Small fabrication shops weld long seams on frames, trailers and seats by hand. Welders are scarce, and a fixture two metres across is out of reach for compact machines. These shops need a six-axis arc-welding robot arm that reaches across the fixture, folds back to parts close to its foot, and gets its torch into corners without the torch cable catching on clamps.

The arm works two shifts among spatter, fume and dust. It bolts to plates already in the shops' floors and carries a bought torch with its cable. A bought four-roll wire feeder of 5.8 kg belongs to the set. The controller stands in its own cabinet and supplies 200 V servo power. The load must stay up when power fails.

The maker is a small robot builder with its own machining hall. All tooling for the arm may cost €60,000, and two fitters build each arm by hand.

| Need | Target or limit |
|---|---|
| Payload | 6 kg |
| Reach, floor axis to wrist centre | 2036 mm |
| Load moment on axes 4, 5, 6 | 12, 12, 4 N m |
| Speed, axes 1 to 3 | at least 180°/s |
| Speed, axes 4, 5, 6 | at least 380, 380, 580°/s |
| Turn about the floor axis | at least 300° |
| Elbow swing | at least 240° |
| Wrist bend | at least ±120° |
| Repeatability | ±0.1 mm |
| Mass with feeder | at most 190 kg |
| Torch cable | 35 mm thick; at most 1.5 m from feeder to torch |
| Torch mount | six M4 on a 66 mm circle |
| Floor plate | four M16 on 298 x 224 mm |
| Shielding gas | 20 l/min at 2 bar |
| Volume | 300 a year |
| Works cost without controller | at most €15,000 |

---

**What two metres of reach costs**

1. **Start from the stretched arm.** I split the reach into 165 mm from waist to shoulder, an 850 mm lower arm, and a forearm 1000 mm long whose axis lies 210 mm above the elbow: 165 + 850 + √(1000² + 210²) = 2037 mm. My mass estimates are 22 kg for the lower arm, 29 for the elbow with feeder, 11 for the forearm and 3.2 for the wrist.
   - Shoulder: 9.81 × (22×0.43 + 29×0.85 + 11×1.40 + 3.2×1.85 + 6×2.05) ≈ 660 N m.
   - Elbow: 9.81 × (11×0.55 + 3.2×1.0 + 6×1.2) ≈ 160 N m.
   - The waist carries no weight moment but turns about 107 kg m² (the same masses times their squared distances from its axis). Its 2000 N m peak gives 19 rad/s², so 210°/s takes 0.2 s.

2. **Buy the drives.** Cycloidal reducers take the three heavy joints and strain wave units the wrist. Every motor has a spring-applied brake to keep the load up without power. The shoulder's must hold 660/121 = 5.5 N m; the brakes' torques are still to be confirmed.

| Axis | Motor × ratio, N m | Reducer, N m | Axis rating, N m | Need, N m | Motor rpm at full speed |
|---|---|---|---|---|---|
| Waist | 7.2 × 119.4 = 860 | 980 | 680 | acceleration | 4180 |
| Shoulder | 9.5 × 121 = 1150 | 1000 | 920 | 660 | 4240 |
| Elbow | 3.2 × 120 = 384 | 360 | 300 | 160 | 4400 |
| Roll | 0.64 × 60 = 38 | 30 | 26 | about 18 | 4300 |
| Bend | 0.64 × 60 = 38 | 16 | 16 | about 14 | 4300 |
| Twist | 0.32 × 51.8 = 17 | 15 | 9 | 4 | 5610 |

The roll and bend needs are the 12 N m load plus the arm's own off-axis weight. The waist and shoulder motors may run at 5000 rpm, the others at 6000.

**A 35 mm cable that must not catch**

3. **Feeder behind the elbow, cable through the roll axis.** A feeder on the turret would need the cable to follow both arm links, some 1.85 m. Behind the elbow, with its outlet on the roll axis, the straight run to the flange is 1.16 m. A cable outside the forearm would be simpler, but it would swing into the clamps.

4. **Two tubes in the roll axis.** The torch cable runs in a phenolic liner with a 36 mm bore. A guide pipe of 52 mm bore surrounds it, and the 6.5 mm gap carries the wrist motors' wires. The roll reducer therefore needs a 55 mm bore, and its motor drives it by belt from the side. The forearm hangs on this joint with roughly 135 N m, so a thin section bearing in the housing's mouth helps the reducer's own.

5. **A one-sided wrist.** A fork would carry the bend axis on both sides but box the cable in. I hold the wrist on one side only and leave the middle open. The twist motor is 102 mm long and the wrist's pod 88 mm high, so the motor stays in the forearm. A belt turns a shaft through the hollow bend reducer; a cross belt, a bought 1:1 bevel gearbox and a last belt lead to the twist reducer, which has a 41 mm bore. Bending also turns this train, and the controller corrects for it.

**Folding the arm past itself**

6. **Crank the lower arm.** A forearm in the lower arm's plane would hit it long before 240°. A straight lower arm with the forearm beside it folds, but pushes the roll axis off the waist's centre plane. I set the elbow joint 67 mm further out than the shoulder joint. The roll axis then lies in the centre plane, and the elbow housing's side hatch passes the arm with 19 mm to spare.

7. **Stops.** Waist, shoulder and elbow meet polyurethane buffers 2° beyond their range. The waist's peak torque presses with 2000/0.176 = 11.4 kN, or 23 MPa on a 25 mm buffer; the shoulder's with 2500/0.114 = 21.9 kN, or 31 MPa on 30 mm.

**Iron low, aluminium high**

8. **Cast for 300 a year.** The base is grey iron, where weight does no harm. The turret is ductile iron, since it carries stop lugs. The castings beyond the shoulder are A356 aluminium; iron would weigh 2.7 times as much where the shoulder must lift it. Dies for parts a metre long would swallow the tooling budget, so the large parts are sand cast. The cost aim decides this too.

9. **Protect the aluminium under the joint screws.** Twelve M10 at about 42 kN hold the shoulder by friction: 12 × 42 kN × 0.15 × 0.039 m = 2950 N m, against a 2500 N m peak. Scatter in the preload can use up that margin, so the tightening method must be settled by a slip test. Steel clamp rings spread that preload.

**Wires across moving joints**

10. **Through the axis where possible.** The harness passes through sleeves in waist and elbow, left loose there so that each wire twists alone. The shoulder motor is coaxial, so the harness crosses that joint in a guarded 610 mm loop. No wire crosses the bend axis. A 6 x 4 mm gas hose runs alongside; at 20 l/min and 2 bar the gas moves at about 9 m/s. The forearm has its own earth lead.

**Making**

- Base, turret, lower arm, elbow housing, forearm and their cast covers: sand cast with drafted walls and 3 mm of stock on machined faces.
- Wrist housing and cap: investment cast, for the cap's 2 mm walls and the close shapes round the belts.
- Connector box, brackets, plates and the welded feeder bracket: laser-cut sheet and plate, folded where needed; no dies, only drilling jigs.
- Gears: turned, hobbed, case-hardened and ground in the bore or pilot.
- Sleeves, guide pipe, liner collar, driven pulleys, twist shaft and tool flange: turned.
- Wire guide, root cover, loop clamps and conduit saddle: printed in nylon powder.
- Outlet cover: moulded, with its side holes drilled so that the mould needs no slides for them.
- Stop block, conduits, posts and torch liner: sawn from stock. Torch guide: milled from acetal. Gaskets: laser-cut.
- Bought: motors, reducers, bevel gearbox, belts, stock pulleys, bearings, seals, buffers, connectors and feeder.

**Assembly and service**

1. Fit the waist reducer and sleeve to the turret, set it on the base, then add the waist motor.
2. Fit the shoulder drive, then the lower arm with its clamp ring.
3. Build the elbow on the bench and bolt it on through the arm's upper pocket.
4. Build the forearm with its bend drive, push it into the elbow housing and bolt it from behind; add the roll drive.
5. Build the wrist on the bench and bolt it on. Set the twist belt by the gearbox plate's slots and the cross belt by a shim, then tighten the plate.
6. Fit the twist motor and long belt, then the connector box and feeder.
7. Draw the harness through the empty guide pipe, then slide in the liner.
8. Grease, close the covers, test the brakes and set the zeros with a 4 mm pin.

Grease nipples and drain plugs serve the three large reducers. The encoder battery sits in the connector box.

**Check against the brief**

| Target | Verdict |
|---|---|
| Payload, load moments | met at rest by the ratings above; bend has the least margin, 14 of 16 N m, so the torch cable's own stiffness is to be tested |
| Reach | met, 2037 mm |
| Speeds | met by motor rpm: 210, 210, 220, 430, 430, 650°/s; not shown for lifting the stretched arm, where 180°/s takes 660 × 3.14 = 2070 W before losses from the 2 kW shoulder motor: check its short-time torque at that speed |
| Floor-axis turn, elbow swing | met, 330° and 265° |
| Wrist bend | joint ±135°; to be tested with the cable in place |
| Repeatability | to be tested |
| Mass | planned at 169 kg; to be weighed |
| Torch cable | 35 mm passes the 36 mm liner; 1.16 m straight leaves 0.34 m for the bow, to be tested |
| Torch mount, floor plate | met: six M4 on 66 mm; four 18 mm holes for M16 on 298 x 224 mm |
| Volume | processes chosen for 300 a year; assembly time to be tested |
| Gas | to be tested |
| Spatter and dust, two shifts | gaskets under the forearm's covers and an O-ring at the liner's front end; to be tested |
| Power failure | brakes fitted; to be tested |
| Works cost, tooling | not costed, to be done before release against €15,000 and €60,000; sand casting, bought drives, printed nylon and laser-cut plate serve them |

Weak spots, all still open:

- The stops are meant for peak torque and a slow overrun, not full speed; the strength of buffers, lugs and screws even for that is yet to be worked out. At full speed the waist carries ½ × 107 × 3.67² ≈ 720 J. The controller must brake before the limit, and a stop that was struck hard is renewed. Because a controller can fail, all three axes must have stops that catch the loaded arm from full speed before the design is released. This need is missed: over the buffer's 10 mm, the waist's 720 J alone take a mean force of 72 kN, six times that of the peak torque. Still to be worked out for each axis are the energy with the motor's rotor, its drive torque and the falling load, the stroke and force of an absorber that takes it, and the lugs, stop block and screws that bear that force. The model doesn't have such stops yet; it still has the buffers described above.
- Backlash in the waist gears is 0.16 mm at 66 mm radius. Through 38:1 that is 0.13 mm at full reach when the direction reverses. The elbow's gears and the reducers' lost motion add to it; if repeatability misses ±0.1 mm, the gears must be paired for less play.
- Bent far upward, the torch cable lies over the wrist's pod, so the torch's maker must set the usable bend on that side. If that is under 120°, the wrist cap must be reshaped.
- The wires in the roll gap have little room to move and are inspected first. Their flexing life needs a test; if they chafe, the gap and the reducer's bore must grow.

design.py (build123d, millimetres) builds the pieces and their assembly, and ends with product, the parts list, where each made piece names the folder of its shop programs. Its other words: bodies: what moves as one, the first standing still; joins: how the copies of a body hold; joints: a tree, each at 0 in the pose drawn; couples: gears, screws, belts and cables; order: each copy with the way it comes from, and how far; show: about six seconds of the product at work; stands: false if it is held, hung or bolted down; mounted: what a wall, door or bench holds; yearly: how many are made in a year; spec: the ratings, loads, sizes and flows of such a product; drives: what moves each axis; tools: tool points with their payload; harnesses: wires and cables with their ends, holds and runs, cut to length. Part 1 of 5:

FILE: design.py
"""Six-axis arc-welding robot: 6 kg payload, 2036 mm reach, hollow roll axis and wrist, wire feeder behind the elbow."""

import math
from dataclasses import dataclass, replace
from functools import cache

from build123d import *


X, Y, Z = Vector(1, 0, 0), Vector(0, 1, 0), Vector(0, 0, 1)
ADD, CUT, KEEP = Mode.ADD, Mode.SUBTRACT, Mode.INTERSECT

# ---------------------------------------------------------------- standards and kinds of feature

PITCH = {2.5: 0.45, 3: 0.5, 4: 0.7, 5: 0.8, 6: 1, 8: 1.25, 10: 1.5, 12: 1.75}
TAP_DRILL = {2.5: 2.05, 3: 2.5, 4: 3.3, 5: 4.2, 6: 5, 8: 6.8, 10: 8.5, 12: 10.2}
CLEARANCE = {2.5: 2.9, 3: 3.4, 4: 4.5, 5: 5.5, 6: 6.6, 8: 9, 10: 11, 12: 13.5}
COUNTERBORE = {3: 6.5, 4: 8, 5: 10, 6: 11, 8: 15, 12: 21}
HEAD = {2.5: (4.5, 2), 3: (5.5, 2.5), 4: (7, 3), 5: (8.5, 4), 6: (10, 5), 8: (13, 6), 10: (16, 8), 12: (18, 10)}  # ISO 4762: across, key
CAP, BUTTON, SUNK = "ISO4762", "ISO7380", "ISO10642"  # class 10.9, on the cycloidal reducers 12.9; all that have no lock nut are set with medium threadlocker
LOCK_NUT = {4: (7, 3.2, 5), 5: (8, 4.7, 6.2), 8: (13, 6.8, 9.2)}  # ISO 10511: flats, thread, height
CLINCH, CLINCH_SHANK = (8.7, 2), (6.4, 0.9)  # self-clinching nut M5
LEAD_IN = 0.5
EDGE_BREAK = 0.3  # on cut edges that a hand meets; the castings get it from the chamfer mill, and small pieces from the tumbler, without its being drawn
STOCK, WAX_STOCK = 3, 1  # on the machined faces of sand castings, and of investment castings
DRAFT, MOULD_DRAFT = 1.5, 1
SHEET, BEND_R = 2.5, 2.5
BEND = SHEET + BEND_R
ZERO_PIN = 4  # with an axis at its zero, a gauge pin passes through a hole in one link into a hole in the next


def level(z, x=0, y=0):
    """A plane that looks up; it is drawn in x, y."""
    return Plane((x, y, z), X, Z)


def side(y, x=0, z=0):
    """A plane that looks toward -y; it is drawn in x, z."""
    return Plane((x, y, z), X, -Y)


def across(x, y=0, z=0):
    """A plane that looks toward +x; it is drawn in y, z."""
    return Plane((x, y, z), Y, X)


def facing(point, way, x_dir=None):
    return Plane(Vector(point), x_dir or (Y if abs(way.X) > 0.99 else X if abs(way.X) < 0.01 else Z), way)


def polar(radius, angle):
    return radius * math.cos(math.radians(angle)), radius * math.sin(math.radians(angle))


def radial(angle):
    """A way in the plane of x and z, turned from x toward z."""
    return X.rotate(Axis.Y, -angle)


def ring(circle, count, z=0, start=None):
    start = 180 / count if start is None else start
    return tuple((*polar(circle / 2, start + 360 * k / count), z) for k in range(count))


def spigot(d):
    """The play of a pilot comes off its shaft."""
    return d - (0.1 if d > 160 else 0.04)


def spot(place, point):
    return (place * Pos(Vector(point))).position


def heading(place, way):
    return spot(place, way) - place.position


@dataclass(frozen=True)
class Screws:
    """Like screws in one joint face. way points to their heads; grip is what they clamp, sink the counterbore over it, wall what they pass beyond the face."""
    points: tuple
    way: Vector
    d: float
    length: float
    grip: float
    kind: str = CAP
    sink: float = 0
    wall: float = 0
    washer: float = 0
    nut: bool = False

    @property
    def thread_depth(self):
        return self.wall + 2.5 * PITCH[self.d] if self.wall else self.length - self.grip - self.washer + 2 * PITCH[self.d]

    @property
    def drill_depth(self):
        return self.thread_depth + (0 if self.wall else 2 * PITCH[self.d])

    @property
    def size(self):
        return f"{self.kind} M{self.d}x{self.length}"

    def moved(self, place):
        return replace(self, points=tuple(spot(place, p) for p in self.points), way=heading(place, self.way))


@dataclass(frozen=True)
class Seat:
    """A machined bore: its mouth, the way out, its size, and its lead-in chamfer. over: how far the cut clears above the mouth."""
    mouth: tuple
    way: Vector
    d: float
    depth: float
    lead: float = 0
    over: float = 0

    def moved(self, place):
        return replace(self, mouth=spot(place, self.mouth), way=heading(place, self.way))


def cord_seat(mouth, size):
    """The recess of a face O-ring."""
    return Seat(mouth, Z, size[0] + 2 * size[1], 0.75 * size[1])


def zero_hole(centre, way, radius, depth):
    return Seat(Vector(centre) + way * radius, way, ZERO_PIN, depth, over=1)


@dataclass(frozen=True)
class Reducer:
    """A bought reducer. Its output face lies on z = 0 and its case above."""
    case: tuple  # diameter, top
    flange: tuple  # diameter, from, to
    flange_bolts: tuple  # circle, count, thread, length
    output: float
    pilot: float  # how deep the output sits in its link
    output_bolts: tuple  # circle, count, thread, length, grip
    dowel: tuple  # diameter, length, radius
    bore: float
    shaft: tuple  # input: diameter, inner end, outer end
    shaft_bolts: tuple  # circle, count, thread, length, grip
    clamp: tuple = (0, 0, 0)  # steel ring under the output screws: across, bore, thickness
    port: tuple = ()  # where old grease leaves the output face: radius, angle
    output_kind: str = CAP

    @property
    def case_screws(self):
        circle, count, d, length = self.flange_bolts
        return Screws(ring(circle, count, self.flange[2]), -Z, d, length, self.flange[2] - self.flange[1])

    @property
    def output_screws(self):
        return Screws(ring(*self.output_bolts[:2]), -Z, *self.output_bolts[2:], self.output_kind, washer=self.clamp[2])

    @property
    def input_screws(self):
        return Screws(ring(*self.shaft_bolts[:2], self.shaft[2]), Z if self.shaft[2] > 0 else -Z, *self.shaft_bolts[2:])

    @property
    def case_seat(self):
        return Seat((0, 0, self.flange[2]), -Z, self.case[0], self.case[1] - self.flange[2] + 1, LEAD_IN)

    @property
    def output_seat(self):
        return Seat((0, 0, self.pilot), Z, self.output, self.pilot, LEAD_IN)

    @property
    def dowel_seat(self):
        return Seat((self.dowel[2], 0, 0), Z, self.dowel[0], self.dowel[1] / 2 + 0.5)

    @property
    def port_seat(self):
        return cord_seat((*polar(*self.port), 0), PORT_CORD)


@dataclass(frozen=True)
class Servo:
    """A bought servo motor with brake and encoder. Its flange lies on z = 0, its shaft points up, its sockets are on +y."""
    square: float
    length: float
    cap: tuple  # encoder: diameter, length
    pilot: tuple  # diameter, height
    bolts: tuple  # circle, thread, length, flange thickness
    shaft: tuple  # diameter, shoulder, end
    key: float
    sockets: tuple  # plug, mouth, way out, (across, deep); a "lead" leaves the encoder's cap

    @property
    def screws(self):
        return Screws(ring(self.bolts[0], 4), -Z, *self.bolts[1:])

    @property
    def seat(self):
        return Seat((0, 0, 0), -Z, self.pilot[0], self.pilot[1] + 0.5, LEAD_IN)


@dataclass(frozen=True)
class Sleeve:
    """A cable sleeve; its collar lies under z = 0, trapped between a reducer and its link. Where grease fills the reducer's bore, an O-ring between collar and rib seals it."""
    d: float
    bore: float
    length: float
    collar: float
    thick: float
    cord: float = 0
    rib: float = 0
    nose: tuple = (0.3, 1)  # lead-in: a side, length

    @property
    def groove(self):
        return round(1.4 * self.cord, 1)

    @property
    def seat(self):
        return Seat((0, 0, 0), Z, self.collar, self.thick + 0.1)


# ---------------------------------------------------------------- skeleton and pose

SHOULDER_X, SHOULDER_Z, LOWER_ARM, ROLL_Z, FOREARM, FLANGE = 165, 450, 850, 210, 1000, 115
POSE = {"waist": -90, "shoulder": -16, "elbow": 22, "roll": 0, "bend": 97, "twist": 0}
# The controller keeps these limits and keeps the links apart; waist, shoulder and elbow meet their buffers OVERRUN degrees further on.
LIMITS = {"waist": (-165, 165), "shoulder": (-90, 150), "elbow": (-175, 90), "roll": (-180, 180), "bend": (-135, 135), "twist": (-360, 360)}
# The stops hold the drives' peak torque and a slow overrun; from speed the controller brakes before the limit, and a stop that was struck hard is renewed.
OVERRUN, WAIST_BUFFER, SHOULDER_BUFFER, ELBOW_BUFFER = 2, (25, 10), (30, 20), (20, 10)  # across, high
BUFFER_THREAD = Screws(((0, 0, 0),), Z, 6, 10, 0)
FLOOR = Location()
ARM = Pos(SHOULDER_X, 0, SHOULDER_Z) * Rot(0, POSE["shoulder"], 0)
ELBOW = ARM * Pos(0, 0, LOWER_ARM) * Rot(0, POSE["elbow"], 0)
ON_ROLL_AXIS = Pos(0, 0, ROLL_Z)
FORE = ELBOW * ON_ROLL_AXIS
AT_WRIST = Pos(FOREARM, 0, 0)
WRIST = FORE * AT_WRIST * Rot(0, POSE["bend"] - 90, 0)

# ---------------------------------------------------------------- drives

WAIST_UNIT = Reducer((230, 73), (270, 43, 63), (250, 12, 10, 35), 190, 3, (150, 8, 12, 35, 20), (10, 20, 75), 44, (74, 24, 86), (60, 6, 5, 20, 11.5), port=(89, 90))
SHOULDER_UNIT = Reducer((156, 80), (190, 18, 40), (174, 12, 8, 35), 124, 3, (78, 12, 10, 35, 13), (8, 16, 53), 16, (38, 24, 82), (0, 1, 6, 45, 35), (95, 44, 6))
ELBOW_UNIT = Reducer((142, 66), (166, 17, 33), (154, 12, 6, 30), 114, 3, (52, 10, 8, 35, 18), (8, 16, 47), 31, (54, 22, 79), (43, 6, 4, 12, 5.5), (65, 32, 5), (47, -115))
ROLL_UNIT = Reducer((96, 63), (113, 45, 55), (105, 12, 4, 20), 90, 2, (80, 12, 4, 16, 10), (4, 10, 40), 55, (68, 56, -18), (61.5, 4, 2.5, 12, 7))
BEND_UNIT = Reducer((62, 34), (80, 9, 16), (71, 8, 3, 16), 52, 2, (40, 8, 4, 12, 7), (3, 6, 20), 14, (30, 10, 39), (24, 4, 2.5, 16, 10), output_kind=SUNK)
TWIST_UNIT = Reducer((82, 47), (98, 4, 11), (90, 8, 3, 16), 74, 2, (66, 6, 3, 10, 4.5), (3, 6, 27), 41, (51, 10, 59), (46, 4, 2.5, 12, 7))
# A diamond pin clocks each reducer's output. It is pressed into the bare link, so that no press force passes the reducer's bearings.
DOWEL_PRESS, DOWEL_LAND, DOWEL_FLANK = {3: 0.01, 4: 0.01, 8: 0.02, 10: 0.02}, 0.25, 30  # its shank, p6 in H7; its lands, as a share of the diameter; its flanks' angle

# Servo flanges of 130, 80, 60 and 40 mm, with their usual pilots and bolt circles
WAIST_MOTOR = Servo(130, 152, (112, 24), (110, 6), (145, 8, 25, 12), (22, 23, 45), 6, (("M23 6", (26, 82, -102), (0, 0, 1), (28, 28)), ("M12 8", (-10, 79, -108), (0, 0, 1), (22, 48))))
SHOULDER_MOTOR = Servo(130, 180, (112, 24), (110, 6), (145, 8, 25, 12), (22, 21, 45), 6, (("M23 6", (-20, 81, -118), (1, 0, 0), (28, 26)), ("M12 8", (-6, 76, -150), (1, 0, 0), (18, 22))))
ELBOW_MOTOR = Servo(80, 135, (66, 20), (70, 5), (90, 5, 16, 8), (16, 19, 34), 5, (("M17 6", (6, 54, -89), (-1, 0, 0), (20, 24)), ("M12 8", (6, 52, -110), (-1, 0, 0), (16, 22))))
ROLL_MOTOR = Servo(60, 100, (50, 16), (50, 3), (70, 4, 12, 7.5), (11, 5, 26), 4, (("Micro-Fit 2x6", (0, 35, -72), (0, 0, 1), (23, 12)),))
BEND_MOTOR = replace(ROLL_MOTOR, sockets=(("lead", (0, 28, -93), (0, 1, 0), (9, 6)),))
TWIST_MOTOR = Servo(40, 102, (34, 18), (30, 2.5), (46, 3, 10, 5), (8, 3, 25), 3, (("lead", (0, 20, -93), (0, 1, 0), (9, 6)),))
ENCODER_LUG = (24, 24, 4, -27, 48)  # on the waist motor's cap: size, corner, middle

WAIST_GEARS, ELBOW_GEARS = (2, 21, 66, 20), (1.5, 21, 63, 13)  # module, pinion, wheel, wheel's width
BACKLASH, GEAR_RECESS = 0.08, 3
WAIST_OFFSET, ELBOW_OFFSET = (m * (a + b) / 2 for m, a, b, _ in (WAIST_GEARS, ELBOW_GEARS))
WAIST_WASHER, ELBOW_WASHER = (28, 6.4, 2), (21, 5.4, 1.5)  # across, bore, thickness
PINION_PROUD = 0.3  # of its shaft, so that the washer clamps it

# HTD 5M belts, 9 wide
BELT_PITCH, BELT_W, BELT_LAND, BELT_BACK, GROOVE_R, GROOVE_DEPTH = 5, 9, 0.57, 1.1, 1.6, 2.2
ROLL_BELT, BEND_BELT, TWIST_BELT = (48, 24, 67), (24, 20, 164), (38, 22, 59)  # teeth: driven pulley, driving pulley, belt
PULLEY_W, PULLEY_PILOT, PULLEY_WEB, PULLEY_FLANGE = 12, 2, 7, (3, 1)  # flange: over the pitch diameter, thickness
PULLEY_HUB, PULLEY_HUB_L, PULLEY_FACE, SET_SCREW_L = {8: 16, 11: 20}, 7.5, 12.5, 4  # bought pulleys; their hubs by bore

# The twist drive: motor in the forearm > long belt > shaft through the bend axis > cross belt > bevel gearbox in the pod > twist belt > reducer
LONG_BELT, CROSS_BELT, LONG_BELT_Y, CROSS_BELT_Y = (20, 20, 184), (20, 20, 60), 113, 35
SHAFT_D, SHAFT_Y, SHAFT_BEARING, SHAFT_FLOAT, SHAFT_KEY = 10, (28.5, 119), (8, 16, 5), 0.2, (3, 8)  # key: square, length
SHAFT_KEYS_Y = (CROSS_BELT_Y, LONG_BELT_Y - 3)
GEARBOX, GEARBOX_PILOT, GEARBOX_SHAFT = 32, (20, 2), 40  # cube, pilot, reach of its shafts
GEARBOX_SCREWS = Screws(ring(34, 4, GEARBOX / 2), Z, 3, 10, 3, SUNK)

SEAL_NOSE = (1.6, 4)  # DIN 3760
WAIST_SLEEVE, ELBOW_SLEEVE = Sleeve(40, 34, 131, 50, 3, 2.5, WAIST_UNIT.bore - 0.2, SEAL_NOSE), Sleeve(28, 22, 110, 36, 3, 2, ELBOW_UNIT.bore - 0.2, SEAL_NOSE)
GUIDE_PIPE, TWIST_SLEEVE = Sleeve(54, 52, 95, 64, 4), Sleeve(40, 38, 75, 46, 2)
WAIST_SEAL, ELBOW_SEAL, TWIST_SEAL = (40, 52, 7), (28, 40, 7), (40, 47, 4)
ROLL_BEARING = (114.3, 130.175, 7.94)  # with the roll reducer's own bearing it carries the forearm
PORT_CORD, BORE_CORD, PORT_D, DRAIN_D = (6, 2), (20, 2), 4, 5  # face O-rings round the grease outlets
CORD, CORD_GROOVE, CORD_AT = 2, (2.7, 1.6), 5  # O-rings on the pilots


def pitch_radius(teeth):
    return teeth * BELT_PITCH / (2 * math.pi)


def belt_span(belt):
    """The distance between the pulleys that takes up the belt."""
    big, small = pitch_radius(belt[0]), pitch_radius(belt[1])
    free = belt[2] * BELT_PITCH - math.pi * (big + small)
    return (free + math.sqrt(free ** 2 - 8 * (big - small) ** 2)) / 4


BRACKET_FOOT, BRACKET_W, BRACKET_H, STAY_H = 34, 24, 40, 120  # cable bracket, and the tall stay that lengthens a twisting stretch
TIE_SLOT, TIE_SLOT_Y, TIE_DROP = (6, 3), 6.5, 10  # closed slots, so far under the leg's end
BRACKET_SCREWS = Screws(((-27, -7, 0), (-27, 7, 0)), Z, 4, 10, SHEET)
LOOP_GUARD = 14.3  # the harness crosses the shoulder in a hard spiral guard
CLAMP, CLAMP_SLIT, CLAMP_Z, CLAMP_LEG_H = (40, 30, 20), 1.5, 34, 44  # its clamps: wide, thick, long
TRUMPET, TRUMPET_WALL = (60, 20), 3  # the clamp's mouth: radius, angle
CLAMP_SCREWS = Screws(tuple((-CLAMP[1] / 2, y, 0) for y in (-13.5, 13.5)), X, 5, 40, CLAMP[1], wall=SHEET, nut=True)
MOUNT = (12, 24, 7)  # cable tie mount
MOUNT_SCREW = Screws(((0, 0, 0),), Z, 4, 10, 2.5, sink=5)
EARTH_WASHER = (10, 5.3, 1)
EARTH_SCREW = Screws(((0, 0, 0),), Z, 5, 8, 0, washer=EARTH_WASHER[2])  # on a face that is masked from the paint

# ---------------------------------------------------------------- base

FOOT_X, FOOT_Y, FOOT_H = 169, (84, 150), 16
ANCHORS = tuple((sx * 149, sy * 112) for sx in (-1, 1) for sy in (-1, 1))  # M16
ANCHOR_D, FLOOR_DOWEL_D, FLOOR_DOWELS = 18, 12, ((-128, 136), (128, 136))
DRUM_R, DRUM_TOP_R, DRUM_H, DRUM_WALL = 167, 152, 284, 7
SHELF_Z, SHELF_UNDER, SHELF_R, SHELF_HOLE = 175, 155, 104, 40
BOX_BACK, BOX_FRONT, BOX_Z, BOX_HALF = -148, -236, (20.5, 191.5), (160, 153)
THROAT, THROAT_Z = (120, 90), 90
HOOD_R, HOOD_Z, HOOD_HALF, HOOD_BLEND = 172, (193, 224), 104, 6
STOP_SHELF, STOP_REACH, STOP_Z, STOP_BAR, STOP_H = 48, 190, (213, 228), 30, 35  # the waist's stop block, on a shelf of the brow
STOP_SLOT, STOP_SLOT_DEPTH, STOP_FOOT_H, STOP_BOSS = 32, 5, 6.5, (34, 26, 12)  # its foot is keyed into a slot, whose cheeks take the blow off the screws
STOP_FOOT_W = STOP_SLOT - 0.2
STOP_Y, STOP_ANGLE = STOP_BAR / 2 - STOP_REACH, 180 - LIMITS["waist"][1] - OVERRUN
STOP_SCREWS = Screws(tuple((x, STOP_Y, STOP_Z[1]) for x in (-9, 9)), Z, 10, 50, STOP_H)
MARK_ANGLE, MARK_R = -50, 150
BASE_ZERO = zero_hole((*polar(MARK_R, MARK_ANGLE), 0), Z, DRUM_H, 8)
WAIST_AT = Pos(0, 0, SHELF_Z)
BASE_BRACKET = facing((0, 14, SHELF_UNDER), -Z, -Y).location
BASE_EARTH, BOND_EARTH = (EARTH_SCREW.moved(facing((x, 0, SHELF_UNDER), -Z).location) for x in (48, -48))  # from the socket, and on to the forearm
BOX_SCREWS = Screws(tuple((x, BOX_BACK, z) for x in (-76, 76) for z in (45, 135)), -Y, 6, 12, SHEET)
BREATHER = Screws(((-DRUM_TOP_R - 1, 0, 262),), -X, 8, 7, 0, wall=7)
WAIST_DRAIN = Screws(((0, 158.5, SHELF_Z - 10),), Y, 6, 6, 0)
WAIST_DRAIN_WAYS = (Seat(WAIST_DRAIN.points[0], Y, DRAIN_D, 70), replace(WAIST_UNIT.port_seat, d=PORT_D, depth=13).moved(WAIST_AT))

# connector plate: x, z, and the size of each port
PLATE_LIP, PLATE_SCREW_X = 18, (-130, 0, 130)
PLATE_SCREWS = Screws(tuple((x, BOX_FRONT + 15, BOX_Z[1]) for x in PLATE_SCREW_X), Z, 5, 8, SHEET, BUTTON, wall=SHEET)
SIGNAL_SOCKET, POWER_SOCKET = (2, 101, 80, 70, 52), (69, 94, 93, 83, 65)  # bulkhead housings 6B and 10B: x, z, length, hole pitch, cut-out
SOCKET_W, SOCKET_PITCH, SOCKET_CUT, SOCKET_H, INSERT_BACK = 43, 32, 35, 20, 10
PORTS = {"Large plug": (-47, 167, 20), "Small plug": (-47, 128, 12), "Gas inlet": (-47, 93, 12), "Feeder socket": (-104, 146, 20), "Welding gland": (-112, 88, 20), "Earth stud": (126, 63, 6)}
BOARD, BOARD_HOLES, STANDOFF = (54, 90, 1.6), tuple((x, y) for x in (-22, 22) for y in (-40, 40)), 10
BOARD_AT = side(BOX_BACK - STANDOFF, 115, 130).location
ENCODER_SOCKETS, LINK_SOCKET, CELL_SOCKETS = tuple((-12, 30 - 8 * k) for k in range(6)), (18, 6), ((-9, -38), (7, -38))  # on the board
BOARD_SCREWS = Screws(tuple((*p, 0) for p in BOARD_HOLES), Z, 3, 6, BOARD[2])
STANDOFF_HOLE, NUT_T, PORT_BACK = 4.2, 3, 10
CELL, CLIP_BORE, CLIP_BAND, CLIP_REACH = (14.5, 50.5), 14, 17, 16  # lithium AA pack in a rubber-lined clip
STUD_WASHER = (12, 6.4, 1.6)  # the earth ring lies between the stud's first nut and this washer
CLIP_AT = side(BOX_BACK - SHEET, 124, 44).location * Rot(0, 0, 90)
CELL_AT = CLIP_AT * facing((CLIP_REACH, -CELL[1] / 2, CELL[0] / 2 + 2), Y).location
CLIP_SCREW = Screws(((0, 0, 0),), Z, 5, 12, 2, BUTTON, wall=SHEET, nut=True)
POSTS, POST_D, POST_L = ((-140, 34), (140, 34)), 10, BOX_BACK - BOX_FRONT - 2 * SHEET  # hold the plate's foot against the plugs' pull
POST_SCREW = (3, 10, SHEET)
POST_FRONT_SCREWS = Screws(tuple((x, BOX_FRONT + SHEET, z) for x, z in POSTS), -Y, *POST_SCREW, SUNK)
POST_BACK_SCREWS = Screws(tuple((x, BOX_BACK - SHEET, z) for x, z in POSTS), Y, *POST_SCREW)
POST_THREADS = (Screws(((0, 0, 0),), -Z, *POST_SCREW), Screws(((0, 0, POST_L),), Z, *POST_SCREW))
CLINCH_HOLES = tuple(Seat(p, Z, CLINCH_SHANK[0], 2 * SHEET) for p in PLATE_SCREWS.points)

# ---------------------------------------------------------------- turret

DISC_R, DISC_Z, DECK_Z, MOTOR_PAD_Z, SKIRT_R = 150, 286, 302, 304, 136
GEAR_ROOM_R, GEAR_ROOM_TOP = 113, 282
CUP_R, CUP_ROOM_R, CUP_Y, SHOULDER_Y, SHOULDER_MOTOR_Y = 96, 85, 70, -68, 36
CUP_FACE_Y = SHOULDER_Y + SHOULDER_UNIT.flange[2]
CUP_WEB = SHOULDER_MOTOR_Y - CUP_FACE_Y - SHOULDER_UNIT.case_seat.depth  # between grease room and motor; the motor's threads end blind in it
SKIRT_Z = SHELF_Z + WAIST_UNIT.flange[2]
CUP_TOP_Z = SHOULDER_Z + CUP_R + 2
NECK = ((100, 290), (148, 290), (192, 318), (248, 402), (90, 402), (100, 345))
NECK_POCKET = ((113, 312, 6), (160, 312, 6), (184, 328, 6), (196, 346, 3), (113, 346, 6))
LUG, LUG_HALF = ((163, 236, 3), (189, 236, 3), (189, 268), (214, 320), (236, 390), (140, 390), (140, 290), (163, 290)), 12
BUFFER_AT = (176, 248)
BUFFER_HOLE = Screws(((BUFFER_AT[0], -LUG_HALF, BUFFER_AT[1]),), -Y, 6, 10, 0, wall=2 * LUG_HALF)
COLLAR_Y, COLLAR_R, COLLAR_WALL, COLLAR_RISE = 8, 104, 9, ((-6, 304), (104, 398))
RIM_PAD = (205, 258, 155, 9)  # from, to, radius, height
TURRET_ZERO = zero_hole((*polar(MARK_R, MARK_ANGLE + POSE["waist"]), DISC_Z), Z, RIM_PAD[3], RIM_PAD[3])
# Three seats for M12 lifting eyes, DIN 580, 340 kg each, round the folded robot's centre of gravity; the eyes come out before it runs
EYE_SEAT_D = 32
EYE_THREADS = tuple(Screws((p,), Z, 12, 21, 0) for p in ((SHOULDER_X, SHOULDER_MOTOR_Y - CUP_WEB / 2, CUP_TOP_Z), (0, -126, DECK_Z), (-96, 119, DISC_Z + 32)))
# The stops of shoulder and elbow: a dog on one link between two buffered lugs on the lower arm
SHOULDER_DOG_R, SHOULDER_DOG_Y, SHOULDER_LUGS, SHOULDER_LUG_Y = (99, 129), -64, (48, 126), -34  # lugs: the angles of the buffers' faces; the two are the ends of one rib
SHOULDER_DOG = (SHOULDER_LUGS[1] - LIMITS["shoulder"][0] + OVERRUN, 360 + SHOULDER_LUGS[0] - LIMITS["shoulder"][1] - OVERRUN)
ELBOW_DOG_R, ELBOW_DOG_Y, ELBOW_LUGS, ELBOW_LUG_Y = (86, 106), -144, (-136, -60), -124
ELBOW_DOG = (ELBOW_LUGS[1] + LIMITS["elbow"][1] + OVERRUN, 360 + ELBOW_LUGS[0] + LIMITS["elbow"][0] - OVERRUN)
ELBOW_LUG, SHOULDER_RIB_FOOT = (29, 22, 32), -86  # high, wide, long behind the buffer
ZERO_EAR, ZERO_EAR_Y = polar(110, 62), (-24, -12)
CUP_ZERO = zero_hole((SHOULDER_X + ZERO_EAR[0], 0, SHOULDER_Z + ZERO_EAR[1]), Y, ZERO_EAR_Y[1], ZERO_EAR_Y[1] - ZERO_EAR_Y[0])
SHOULDER_AT = facing((SHOULDER_X, SHOULDER_Y, SHOULDER_Z), Y).location
WAIST_MOTOR_AT = facing((0, WAIST_OFFSET, MOTOR_PAD_Z), -Z, -X).location
SHOULDER_MOTOR_AT = facing((SHOULDER_X, SHOULDER_MOTOR_Y, SHOULDER_Z), -Y, -X).location
INPUT_GEAR_SCREW = Screws(((0, 0, SHOULDER_MOTOR_Y - SHOULDER_MOTOR.shaft[2] - SHOULDER_Y),), -Z, *SHOULDER_UNIT.shaft_bolts[2:])
WAIST_SEAL_SEAT = Seat((0, 0, MOTOR_PAD_Z), Z, WAIST_SEAL[1], WAIST_SEAL[2] + 0.3, LEAD_IN)
WAIST_SLEEVE_HOLE = Seat((0, 0, MOTOR_PAD_Z), Z, WAIST_SLEEVE.d + 3, MOTOR_PAD_Z - GEAR_ROOM_TOP + 1)
WAIST_PINION_HOLE = Seat((0, WAIST_OFFSET, MOTOR_PAD_Z), Z, 50, MOTOR_PAD_Z - GEAR_ROOM_TOP + 1)
SHOULDER_MOTOR_FACE = Seat((SHOULDER_X, CUP_Y, SHOULDER_Z), Y, 2 * CUP_ROOM_R, CUP_Y - SHOULDER_MOTOR_Y)
SHOULDER_SHAFT_HOLE = Seat((SHOULDER_X, SHOULDER_MOTOR_Y, SHOULDER_Z), Y, 60, CUP_WEB + 1)
TURRET_MOUNTS = (Pos(83, 66, DECK_Z), Pos(83, 94, DECK_Z))
WAIST_PAD, WAIST_PAD_Z = (16, 26, 3, -46), 310  # under the bracket that holds the harness on the waist's axis
WAIST_BRACKET = Pos(WAIST_PAD[3] - BRACKET_SCREWS.points[0][0], 0, WAIST_PAD_Z)
LOOP_WAY = radial(65)  # the loop's clamp stands on the cup's rim and points along the shoulder's axis, so that the loop stays between cup and arm
LOOP_BRACKET = facing((SHOULDER_X, CUP_Y, SHOULDER_Z), Y, LOOP_WAY).location * Pos((CUP_R + CUP_ROOM_R) / 2 - BRACKET_SCREWS.points[0][0], 0, 0)
WAIST_GREASE = Screws(((30, -62, DECK_Z),), Z, 6, 6, 0)  # grease goes in on the motor's side of each reducer and out through its output
SHOULDER_GREASE = Screws(((SHOULDER_X + 74, SHOULDER_MOTOR_Y, SHOULDER_Z),), Y, 6, 6, 0)  # ahead of the motor, a quarter turn from the lifting eye
GREASE_WAY = (3, 25)

OUTLET_R, OUTLET_H, OUTLET_WALL, OUTLET_BACK, OUTLET_INNER = 147, 60, 3, 90, -72
OUTLET_FILLET, OUTLET_BOSS_FILLET = OUTLET_WALL / 2, OUTLET_WALL / 4  # inside
CONDUIT_AT = Pos(-98, -16, DECK_Z) * Rot(0, 0, -32)  # x runs along the conduits, from the cover's end wall
CONDUITS = ((0, 31, 32), (-28, 34, 18), (-28, 13, 18))  # y, z, diameter: spare ways for the user's lines, plugged
CONDUIT_X, CONDUIT_L, CONDUIT_WALL, SADDLE_X, SADDLE_W = -5, 106, 2, 82, 14
OUTLET_NOTCH = ((20, -1), (43, -1), (41, 30, 5), (22, 30, 5))  # way in for those lines
OUTLET_HOLES = tuple(Seat((0, y, z), X, d + 0.5, OUTLET_WALL + 2).moved(CONDUIT_AT) for y, z, d in CONDUITS)
OUTLET_SCREWS = Screws(((-87, 75, DECK_Z), (-118, 56, DECK_Z), (-128, 12, DECK_Z)), Z, 5, 70, OUTLET_H)
SADDLE_SCREWS = Screws(((SADDLE_X, -45, 0), (SADDLE_X, 25, 0)), Z, 5, 35, 25)

# ---------------------------------------------------------------- lower arm: z runs from the shoulder to the elbow

ARM_R, ARM_TOP_R, ARM_TAPER, ARM_WALL = 88, 86, 0.22, 8  # the flanks lean in from the shoulder's face
ARM_BACK, ARM_FRONT = ((-77, 150), (-68, 300), (-64, 480), (-69, 660), (-80, 770)), ((89, 200), (93, 430), (88, 680))
ARM_OUTER = ((-116, -100), (-142, 0), (-178, 150), (-208, 300), (-221, 430), (-223, 560), (-221, 700), (-209, 850), (-194, 950))
ARM_INNER = ((-70, -100), (-70, 60), (-86, 180), (-122, 300), (-144, 430), (-147, 560), (-147, 700), (-147, 850), (-147, 950))
ELBOW_Y, ARM_HUB_R, ARM_HUB_Y = -135, 78, -160
POCKET_R, POCKET_Y, POCKET_TOP, POCKET_RAMP = 49, -98, ((-26, 150), (40, 150)), (105, -80)
HATCH_R, HATCH_Y, HATCH_DROP, HATCH_LEDGE, HATCH_RAMP = 38, -202, 40, 5, (88, -221)
CLAMP_PADS = ((8, 186, -193, 36), (8, 700, -223, 24))  # x, z, face, height: for the dress pack that comes with the torch
CLAMP_PAD_W = 72
ENTRY_Y, ENTRY_Z, ENTRY_PAD = -128, 375, (110, 64)
COVER_T = 3
ARM_ON_SHOULDER = facing((0, SHOULDER_Y, 0), Y).location
ARM_ON_ELBOW = facing((0, ELBOW_Y, LOWER_ARM), Y).location
ARM_FOOT_SCREWS = SHOULDER_UNIT.output_screws.moved(ARM_ON_SHOULDER)
POCKET_FACE = Seat((0, POCKET_Y - STOCK, 0), -Y, 2 * POCKET_R - 2, STOCK, over=1)
RING_RECESS, POCKET_BOSS = Seat((0, POCKET_Y, 0), -Y, POCKET_FACE.d, SHOULDER_Y - ARM_FOOT_SCREWS.grip - POCKET_Y), 38
BORE_CORD_SEAT = cord_seat((0, 0, 0), BORE_CORD).moved(ARM_ON_SHOULDER)
SHOULDER_DRAIN = Screws(((0, POCKET_Y, 0),), -Y, 6, 6, 0)  # under the pocket cover
ELBOW_DRAIN = Screws((Z * LOWER_ARM + Y * (ELBOW_Y - 10) + radial(-ELBOW_UNIT.port[1]) * ARM_HUB_R,), radial(-ELBOW_UNIT.port[1]), 6, 6, 0)
ARM_DRAIN_WAYS = (Seat(SHOULDER_DRAIN.points[0], -Y, DRAIN_D, SHOULDER_Y - POCKET_Y), Seat(ELBOW_DRAIN.points[0], ELBOW_DRAIN.way, DRAIN_D, 34), replace(ELBOW_UNIT.port_seat, d=PORT_D, depth=10).moved(ARM_ON_ELBOW))
ELBOW_ZERO_WAY, ELBOW_ZERO_Y = radial(sum(ELBOW_DOG) / 2), -138
ARM_ZEROS = (zero_hole((ZERO_EAR[0], 0, ZERO_EAR[1]), Y, SHOULDER_LUG_Y, 8), zero_hole((0, ELBOW_ZERO_Y, LOWER_ARM), ELBOW_ZERO_WAY, ARM_HUB_R, 8))
ARM_BUFFERS = tuple(Plane(Vector(0, top - (radii[1] - radii[0]) / 2, z) + radial(angle) * sum(radii) / 2, Y, radial(angle + turn)).offset(-size[1]).location
                    for z, radii, angles, top, size in ((0, SHOULDER_DOG_R, SHOULDER_LUGS, SHOULDER_LUG_Y, SHOULDER_BUFFER), (LOWER_ARM, ELBOW_DOG_R, ELBOW_LUGS, ELBOW_LUG_Y, ELBOW_BUFFER))
                    for angle, turn in zip(angles, (-90, 90)))
HATCH_FLOOR = Seat((0, HATCH_Y, LOWER_ARM), -Y, 2 * (HATCH_R - HATCH_LEDGE), ELBOW_Y - ELBOW_UNIT.output_bolts[4] - HATCH_Y)
ARM_CABLE_HOLE = Seat((0, ELBOW_Y, LOWER_ARM), Y, 28, 19)
ENTRY_HOLE = Seat((14, ENTRY_Y, ENTRY_Z), Y, 34, 24, 1)
ENTRY_BRACKET = facing(ENTRY_HOLE.mouth, Y).location * Pos(-BEND - CLAMP[1] / 2, 0, 0)
ARM_EARTH = EARTH_SCREW.moved(facing((35, ENTRY_Y, ENTRY_Z + 22), Y).location)
ARM_MOUNT = facing((0, -168, LOWER_ARM - 48), -Y).location
POCKET_SCREWS = Screws(((0, POCKET_Y, -12), (0, POCKET_Y, 12)), -Y, 4, 10, COVER_T, SUNK)
HATCH_SCREWS = Screws(tuple((x, HATCH_Y, LOWER_ARM - 69) for x in (-10, 10)), -Y, 4, 10, COVER_T, SUNK)
CLAMP_HOLES = tuple(Screws(((x - 27, y, z), (x + 27, y, z)), -Y, 6, 8, 0) for x, z, y, _ in CLAMP_PADS)
LOOP, LOOP_EYE, LOOP_T = ((42, 350, 4), (78, 326, 4), (112, 374, 8), (110, 396, 8), (80, 416, 4), (42, 400, 4)), ((84, 352, 3), (102, 377, 4), (101, 391, 4), (84, 402, 3)), 6
LOOP_SCREWS = Screws(((54, ENTRY_Y, ENTRY_Z - 15), (54, ENTRY_Y, ENTRY_Z + 15)), Y, 6, 16, LOOP_T)

# ---------------------------------------------------------------- elbow housing: x runs along the forearm

HUB_R, HEAD_R, ELBOW_NEAR, ELBOW_FAR, ELBOW_MOTOR_Y = ELBOW_UNIT.flange[0] / 2, 69, -122, 10, -26
ELBOW_REAR, ELBOW_FRONT, ELBOW_WALL, ELBOW_REAR_WALL = 92, 236, 7, 14
ELBOW_SIDE = ((0, 0), (56, -58), (190, 76, 10), (226, 76, 10), (ELBOW_FRONT + 5, 94, 10), (ELBOW_FRONT + 5, 290), (ELBOW_REAR - 5, 290), (ELBOW_REAR - 5, 84), (66, 80, 6), (48, 56))
ELBOW_ROOF = ((ELBOW_NEAR, 223), (-116, 243), (-108, 244), (-107.5, 248), (-72, 271), (ELBOW_MOTOR_Y, 279.5))
ROOF_SEAM_END = 222  # the step along the roof runs out in a plain band round the head
ELBOW_ROOM = ((62, 10, 6), (96, -6, 6), (186, 84, 6), (226, 86, 6), (226, 290), (ELBOW_REAR + ELBOW_REAR_WALL, 290), (ELBOW_REAR + ELBOW_REAR_WALL, 74, 6), (72, 66, 6))
ELBOW_MOTOR_ANGLE, LOBE_R, ELBOW_CUP_R = -60, 56, 66
ROLL_X, ROLL_MOTOR_ANGLE, PLATE_T = 130, 196, 5
FEEDER_PAD_X = -85
ELBOW_AT = facing((0, ELBOW_Y, 0), Y).location
ELBOW_MOTOR_XZ = polar(ELBOW_OFFSET, ELBOW_MOTOR_ANGLE)
ELBOW_MOTOR_AT = side(ELBOW_MOTOR_Y, *ELBOW_MOTOR_XZ).location * Rot(0, 0, ELBOW_MOTOR_ANGLE)
ROLL_AT = across(ROLL_X).location
ROLL_MOTOR_Y, ROLL_MOTOR_Z, _ = Vector(0, ROLL_Z) + polar(belt_span(ROLL_BELT), ROLL_MOTOR_ANGLE)
ROLL_MOTOR_AT = across(ELBOW_REAR - PLATE_T, ROLL_MOTOR_Y, ROLL_MOTOR_Z).location * Rot(0, 0, 180)
FLANGE_RECESS = Seat((0, ELBOW_NEAR, 0), -Y, ELBOW_UNIT.flange[0] + 3, ELBOW_Y + ELBOW_UNIT.flange[2] - ELBOW_NEAR)
ELBOW_GEAR_ROOM = Seat((0, ELBOW_Y + ELBOW_UNIT.case[1], 0), -Y, 102, 26)
ELBOW_SEAL_SEAT = Seat((0, ELBOW_MOTOR_Y, 0), Y, ELBOW_SEAL[1], ELBOW_SEAL[2] + 0.3, LEAD_IN)
ELBOW_SLEEVE_HOLE = Seat((0, ELBOW_MOTOR_Y, 0), Y, ELBOW_SLEEVE.d + 3, 18)
ELBOW_PINION_HOLE = Seat((0, 0, 0), -Z, 38, 44).moved(ELBOW_MOTOR_AT)
ELBOW_CUP = (Seat((0, ELBOW_FAR, 0), Y, 2 * ELBOW_CUP_R, ELBOW_FAR - ELBOW_MOTOR_Y), Seat((ELBOW_MOTOR_XZ[0], ELBOW_FAR, ELBOW_MOTOR_XZ[1]), Y, 2 * LOBE_R + 4, ELBOW_FAR - ELBOW_MOTOR_Y))
HEAD_FACE = Seat((ELBOW_FRONT, 0, ROLL_Z), X, round(ROLL_BEARING[1], 1), 9, LEAD_IN)
HEAD_BORE = Seat((ELBOW_FRONT, 0, ROLL_Z), X, 117, ELBOW_FRONT - ROLL_X - ROLL_UNIT.pilot)
ROLL_SHAFT_HOLE = Seat((ROLL_X - 10, 0, ROLL_Z), -X, ROLL_UNIT.shaft[0] + 2, 11)
ROLL_BOLT_FACE = Seat((ELBOW_REAR, 0, ROLL_Z), -X, 92, ROLL_X - ROLL_UNIT.output_bolts[4] - ELBOW_REAR)
ROLL_DOWEL_HOLE = Seat((ROLL_X - ROLL_UNIT.output_bolts[4], ROLL_UNIT.dowel[2], ROLL_Z), -X, ROLL_UNIT.dowel[0], ROLL_UNIT.output_bolts[4])
ROLL_PLATE_SLOTS = ((0, -40), (0, 40))
ELBOW_GREASE = Screws(((-8, ELBOW_MOTOR_Y, 44),), Y, 6, 6, 0)
ROLL_ZERO_X = 214
ELBOW_ZEROS = (zero_hole((0, ELBOW_ZERO_Y, 0), ELBOW_ZERO_WAY, ELBOW_DOG_R[1], ELBOW_DOG_R[1] - ELBOW_DOG_R[0] + 1), zero_hole((ROLL_ZERO_X, 0, ROLL_Z), Y, HEAD_R, 12))
ELBOW_BRACKET = facing((0, ELBOW_MOTOR_Y, 0), Y).location * Rot(0, 0, 30) * Pos(-16, 0, 0)
ELBOW_MOUNTS = (facing((116, 34, 62), Y).location * Rot(0, 0, -25), facing((ELBOW_REAR, -26, 128), -X, Z).location, facing((ELBOW_REAR, 0, 150), -X).location)
SIDE_HATCH, SIDE_HATCH_AT, SIDE_HATCH_HOLE, HATCH_PLUG = (70, 68), (194, 146), 40, 32
SIDE_HATCH_SCREWS = Screws(tuple((SIDE_HATCH_AT[0] + x, ELBOW_NEAR, SIDE_HATCH_AT[1] + z) for x in (-27, 27) for z in (-14, 14)), -Y, 4, 10, COVER_T, BUTTON)
NOTCH, NOTCH_AT = (42, 24), (138, -106, 240)  # seat for a clamp of the dress pack, closed by a screw; the robot is lifted by its turret
NOTCH_SCREW = Screws(((NOTCH_AT[0], NOTCH_AT[1] + 2, NOTCH_AT[2]),), Z, 8, 10, 0, BUTTON)

# elbow cover with the roll motor's hood: drawn in y, z
ELBOW_COVER = ((-113, 88, 8), (6, 88, 8), (46, 168, 8), (46, 246, 8), (-113, 246, 8))
ELBOW_COVER_X, HEAD_CAP, HEAD_CAP_RIM, HOOD_END, HOOD_LEG_X, CAST_WALL = 68, (62, 80), (65.5, 88), -52, 49, 4
MOTOR_HOOD = ((-112.5, 141, 12), (-33, 141, 12), (-33, 232, 30), (-112.5, 232, 30))
ELBOW_COVER_SCREWS = Screws(tuple((ELBOW_REAR, y, z) for y, z in ((-103, 99), (-104, 237), (2, 97), (38, 170))), -X, 5, 30, 22, sink=24)
HEAD_CAP_SCREWS = Screws(((ELBOW_REAR, 0, ROLL_Z + 54),), -X, 4, 20, ELBOW_REAR - HEAD_CAP[1])
LINER, LINER_X = (39, 1.5), (64, 420)  # the torch cable, 35 at most, runs inside the liner; the wrist motors' wires run round it
PIPE_HOLE = Seat((ELBOW_COVER_X + CAST_WALL, 0, ROLL_Z), X, LINER[0] + 1, CAST_WALL + 1, over=1)
COVER_BOSS_WAYS = (225, 135, 300, 345, 90)  # each screw's boss runs out into the wall
CABLE_NOTCH = (20, 116, 16, 18)  # y, z, width, depth
# The wire guide stands still with the housing and bears the liner's rear end. Its bell mouth leads the wires into the turning guide pipe, clear of that pipe's edge
WIRE_GUIDE_X, WIRE_GUIDE_FLAT, WIRE_GUIDE_EAR, WIRE_GUIDE_BORE = (ELBOW_REAR - 6.5, ELBOW_REAR + 8.5), 38, 5.5, LINER[0] + 0.6
WIRE_BELL_THROAT, WIRE_BELL_R, WIRE_GUIDE_BEARING = GUIDE_PIPE.bore - 0.6, 12, (-35, 215)  # the bearing reaches round these angles; the wires pass below it
WIRE_GUIDE_SCREWS = Screws(tuple((ELBOW_REAR, *polar(51, angle)) for angle in (0, 130)), -X, 4, 16, ELBOW_REAR - WIRE_GUIDE_X[0], SUNK)
WIRE_GUIDE_PILOT, PIPE_END_SEAT = ROLL_BOLT_FACE.d - 0.3, Seat((WIRE_GUIDE_X[1], 0, 0), X, GUIDE_PIPE.d + 1, 3)

# wire feeder and its bracket
TABLE_Z, TABLE_T, TABLE, UPRIGHT_T = 90, 4, ((-340, -88, 4), (-48, -88, 4), (-48, 62, 4), (-312, 62, 4), (-312, -48, 4), (-340, -48, 4)), 6
UPRIGHT = ((-76, -48, 4), (6, -48, 4), (6, TABLE_Z - TABLE_T), (-76, TABLE_Z - TABLE_T))
GUSSET_Y = -33
GUSSET = ((-248, TABLE_Z - TABLE_T), (-248, 36, 3), (-122, -30, 3), (FEEDER_PAD_X - UPRIGHT_T, -30), (FEEDER_PAD_X - UPRIGHT_T, TABLE_Z - TABLE_T))
GUSSET_EYE = ((-196, 80, 2), (-98, 38, 3), (-98, 80, 3))
UPRIGHT_SCREWS = Screws(tuple((FEEDER_PAD_X, y, z) for y in (-56, -12) for z in (-32, 32)), -X, 8, 20, UPRIGHT_T)
FEEDER_X, FEEDER_Y, FEEDER_TOP, FEEDER_FOOT = (-270, -51), (-25, 40), 253, 4
FEEDER_SCREWS = Screws(tuple((x, y, TABLE_Z) for x, y in ((-232, -62), (-100, -62), (-190, 51), (-130, 51))), Z, 8, 25, 10, wall=TABLE_T, nut=True)
FEEDER_SOCKET, FEEDER_GAS = (-84, 76, 128), (-112, 76, 128)

# ---------------------------------------------------------------- forearm: x runs along the roll axis, from the elbow

NECK_X, NECK_END, NECK_D = ROLL_X + ROLL_UNIT.flange[2], 246, 119
NECK_LAND, NECK_RELIEF = ELBOW_FRONT - NECK_X, (113.3, 41)  # the bearing's seat; diameter and length before it
FLAT_Y, FORE_WALL, TORCH_WAY, TORCH_MOUTH_X = -46, 6, 54, LINER_X[1]
TRUNK = ((240, -55, 55, -55, 55, 2), (298, -58, 55, -55, 55, 2), (356, -70, 55, -49, 58, 2.1), (414, -99, 55, -34, 72, 2.2),
         (472, -132, 56, -15, 89, 2.3), (530, -152, 61, -4, 104, 2.5), (588, -160, 68, -1, 115, 2.7))  # x, y0, y1, z0, z1, fullness
BLOCK = ((580, -4), (664, -4, 6), (693, 18, 14), (693, 103, 8), (680, 112, 8), (580, 112))
BLOCK_ROOM = ((574, 33, 4), (685, 33, 4), (685, 103, 8), (589, 103, 4), (574, 88, 4))
BEAM_Y, BEAM_END_R, BEAM_CROWN, BEAM_RIM = (53, 92), 45, 260, 10
BEAM = ((556, 15, 26), (700, -8, 60), (830, -28, 300), (FOREARM + 45, -46, 42), (FOREARM + 45, 35, 42), (712, 107, 150), (556, 107, 34))
ROOT_COVER_X, ROOT_COVER_R, ROOT_DECK_Z, ROOT_WINDOW = (NECK_END, 378), 56, 33, (116, 60)
BEND_Y, BEND_MOTOR_Y, BEND_MOTOR_Z, BEND_BOSS_Y = 49, 72, 65, 80
BEND_MOTOR_X = FOREARM - math.sqrt(belt_span(BEND_BELT) ** 2 - BEND_MOTOR_Z ** 2)
BEND_AT = facing((0, BEND_Y, 0), Y).location
BEND_MOTOR_AT = facing((BEND_MOTOR_X, BEND_MOTOR_Y, BEND_MOTOR_Z), Y, -Z).location
BEND_PLATE = ((-30, -31, 4), (-8, -50, 4), (8, -50, 4), (46, -28, 4), (46, 30, 4), (-30, 31, 4))
BEND_PLATE_SLOTS = ((0, -42), (40, -19), (40, 17))
BEND_PLATE_SEAT, BEND_WINDOW = (96, 80, 11, BEND_MOTOR_X + 8, BEND_MOTOR_Z - 8), (67, 63, 4)  # length, height, corner; the seat's middle
TWIST_MOTOR_Z, TWIST_WINDOW, TWIST_PLATE_SLOTS, TWIST_BOSS = 60, (56, 44, 4), ((-28, 0), (28, 0)), 24
TWIST_MOTOR_X = FOREARM - math.sqrt(belt_span(LONG_BELT) ** 2 - TWIST_MOTOR_Z ** 2)
TWIST_MOTOR_AT = facing((TWIST_MOTOR_X, BEAM_Y[1], TWIST_MOTOR_Z), Y, -Z).location
BEND_ZERO, BEND_ZERO_BOSS = (-33, -33), 13  # the holes meet with the flange square to the forearm
FOREARM_ZEROS = (zero_hole((ROLL_ZERO_X, 0, 0), Y, NECK_RELIEF[0] / 2, 8), zero_hole((FOREARM + BEND_ZERO[0], 0, BEND_ZERO[1]), -Y, -BEAM_Y[0], 8))
BEND_RECESS = Seat((FOREARM, BEAM_Y[0], 0), -Y, BEND_UNIT.flange[0] + 1, BEND_Y + BEND_UNIT.flange[2] - BEAM_Y[0], over=1)
GUIDE_PIPE_AT = facing((ROLL_X + ROLL_UNIT.case[1], 0, 0), -X).location
GASKET_T, BELT_COVER_FACE, BELT_COVER_Y, BELT_COVER_RIM = 1, BEAM_Y[1] + 0.8, 126, 5

BELT_COVER_HOLES = ((561, 60), (632, 102), (715, 100), (825, 77.5), (935, 53.5), (1040, 0), (935, -32), (825, -22), (715, -5), (620, 10))
BELT_COVER_SCREWS = Screws(tuple((x, BELT_COVER_FACE, z) for x, z in BELT_COVER_HOLES), Y, 4, 12, BELT_COVER_RIM)
BELT_COVER_THREADS = BELT_COVER_SCREWS.moved(Pos(0, BEAM_Y[1] - BELT_COVER_FACE, 0))
ROOT_COVER_SCREWS = Screws(tuple((x, 38.5, ROOT_DECK_Z) for x in (275, 355)), Z, 4, 10, 3, sink=20)
ROOT_GASKET, ROOT_GASKET_SEAT = (4, 3), 2  # foam: wide, thick; the cover's rim stops on the deck and leaves it so much
GUIDE_X, GUIDE_Z, GUIDE_W, GUIDE_EDGE = 630, -2, 42, 3
GUIDE = ((-46, GUIDE_Z), (-46, -42, 24), (46, -42, 24), (46, GUIDE_Z))
GUIDE_WAYS = tuple(Seat((GUIDE_X + way * GUIDE_W / 2, 0, 0), X * way, TORCH_WAY, GUIDE_W / 2 + 1, 3) for way in (1, -1))
GUIDE_SCREWS = Screws(tuple((GUIDE_X, y, GUIDE_Z) for y in (-33, 33)), -Z, 5, 20, 10, sink=30)
ROOT_RIB, ROOT_RIB_Z = (96, 16, 4, 298), -35  # length, width, corner, middle
ROOT_MOUNT = Pos(310, 0, ROOT_RIB_Z) * Rot(0, 0, 90)
FOREARM_EARTH = EARTH_SCREW.moved(Pos(338, 0, ROOT_RIB_Z))
# A bulkhead shuts the forearm's hollow off from the arc. The liner's collar is sealed in it by an O-ring, stops on its shoulder, and is kept there by a set screw in a groove
BULKHEAD_X, BULKHEAD_HOLE, LINER_SEAT = TORCH_MOUTH_X - 24, 43, Seat((TORCH_MOUTH_X, 0, 0), X, 48, 20, 1)
LINER_NOSE, LINER_CORD_AT, LINER_GROOVE, LINER_GLUE = 8, -16, (-8, 5, 1.5), 0.1  # from the seat's mouth; groove: middle, width, depth
LINER_SHOULDER = ((LINER_SEAT.d - BULKHEAD_HOLE) / 2, 1.5)  # the cone that the core drill leaves: wide, deep
LINER_SET_SCREW = Screws(((TORCH_MOUTH_X + LINER_GROOVE[0], 0, -34),), -Z, 5, 10, 0, wall=10)
LINER_BOSS = (11, 13)  # gives the set screw's drill a square start under the sloping trunk: across its face, at its root

# ---------------------------------------------------------------- wrist: the flange looks down z

DRUM_D, WRIST_DECK, UPRIGHT_Y, UPRIGHT_R = 98, -54, (42, 51), 38
TWIST_Z = -107
WRIST_BOTTOM = TWIST_Z + TWIST_UNIT.flange[2]
POD_X, POD_W, POD_Z, POD_R, POD_Y, CHEEK_T = belt_span(TWIST_BELT), 48, (-104, -16), 20, -34, 4
WRIST_PADS, WRIST_PAD_D, WRIST_PAD_Z, WRIST_PIP = (165, 238), 22, -76, (8, 50)  # pip on the upright's slope: across, top above the deck
WRIST_EARS, WRIST_EAR_R, WRIST_EAR_AT, WRIST_EAR_Z, WRIST_BAND_D = (189, 295), 10, DRUM_D / 2 + 3, (-114.5, -86), 101
TWIST_AT = Pos(0, 0, TWIST_Z)
TWIST_BORE = replace(TWIST_UNIT.case_seat, depth=WRIST_DECK - WRIST_BOTTOM).moved(TWIST_AT)
WRIST_SHAFT_HOLE = Seat((0, BEND_Y, 0), Y, 13, BEND_Y - UPRIGHT_Y[0])
WRIST_BEARING_SEAT = Seat((0, BEND_Y, 0), Y, *SHAFT_BEARING[1:], 0.3)
GEARBOX_Z = WRIST_DECK - GEARBOX / 2
GEARBOX_AT = Pos(POD_X, 0, GEARBOX_Z)
# The plate's slots tighten the twist belt. The shim under it then sets the cross belt, which runs down at 45 degrees: it is picked from 0.2 to 1.8 in steps of 0.05, and drawn at its middle size.
GEARBOX_PLATE_AT, GEARBOX_PLATE_SLOTS, SHIM = Pos(POD_X, 0, WRIST_DECK), ((-25, -12), (-25, 12)), (14, 36, 1)
SHIM_AT, SHIM_SEAT = GEARBOX_PLATE_AT * Pos(GEARBOX_PLATE_SLOTS[0][0], 0, -SHIM[2]), (26, 44, 8.5)
CROSS_WAY_R, CROSS_WAY_Y = 20.5, 27  # the cross belt's way into the pod
CAP_Y, CAP_WALL, CAP_TOP, CAP_RING_R, CAP_SWEEP, CAP_EDGE = 24, 2, -33, 43, 42, 4
CAP_SEAL_SEAT, CAP_SEAL_BOSS = Seat((0, 0, CAP_TOP - TWIST_SEAL[2]), -Z, TWIST_SEAL[1], TWIST_SEAL[2] + 2, 0.3), 52  # the torch cable's way
CAP_SADDLE_Z = -42  # the axis of the pod's round back, over which the torch cable lies when the wrist bends up
BELL_THROAT, BELL_D, BELL_TOP, BELL_R = TWIST_SLEEVE.bore - 1, 60, CAP_TOP + 9, 7  # a bell mouth that stands still keeps that cable off the turning sleeve's end
CAP_SCREWS = Screws(((-19, UPRIGHT_Y[0], 23), (12, UPRIGHT_Y[0], 28)), -Y, 3, 10, 2.5, sink=18, wall=9)
FLANGE_D, FLANGE_FACE = 80, -FLANGE - TWIST_Z
TOOL_HOLES = Screws(ring(66, 6, FLANGE_FACE, 0), -Z, 4, 6, 0, wall=-FLANGE_FACE)  # torch mount
TOOL_DOWEL = Seat((*polar(33, 105), FLANGE_FACE), -Z, 4, 4)
TWIST_ZERO_WAY, TWIST_ZERO_Z = Vector(*polar(1, WRIST_EARS[0])), -3.5
FLANGE_ZERO = zero_hole((0, 0, TWIST_ZERO_Z), TWIST_ZERO_WAY, FLANGE_D / 2, 3)
WRIST_ZEROS = (zero_hole((BEND_ZERO[0], 0, BEND_ZERO[1]), Y, UPRIGHT_Y[1], UPRIGHT_Y[1] - UPRIGHT_Y[0] + 1), zero_hole((0, 0, TWIST_Z + TWIST_ZERO_Z), TWIST_ZERO_WAY, WRIST_EAR_AT + WRIST_EAR_R, 14))


# ---------------------------------------------------------------- sketches and features

def outline(corners):
    """A polygon; a third number rounds that corner."""
    with BuildSketch() as sketch:
        Polygon(*[c[:2] for c in corners], align=None)
        for corner in corners:
            if len(corner) > 2:
                fillet(sketch.vertices().sort_by_distance((*corner[:2], 0))[0], corner[2])
    return sketch.sketch


def pad(width, height, radius, x=0, y=0):
    with BuildSketch() as sketch:
        with Locations((x, y)):
            RectangleRounded(width, height, radius) if radius else Rectangle(width, height)
    return sketch.sketch
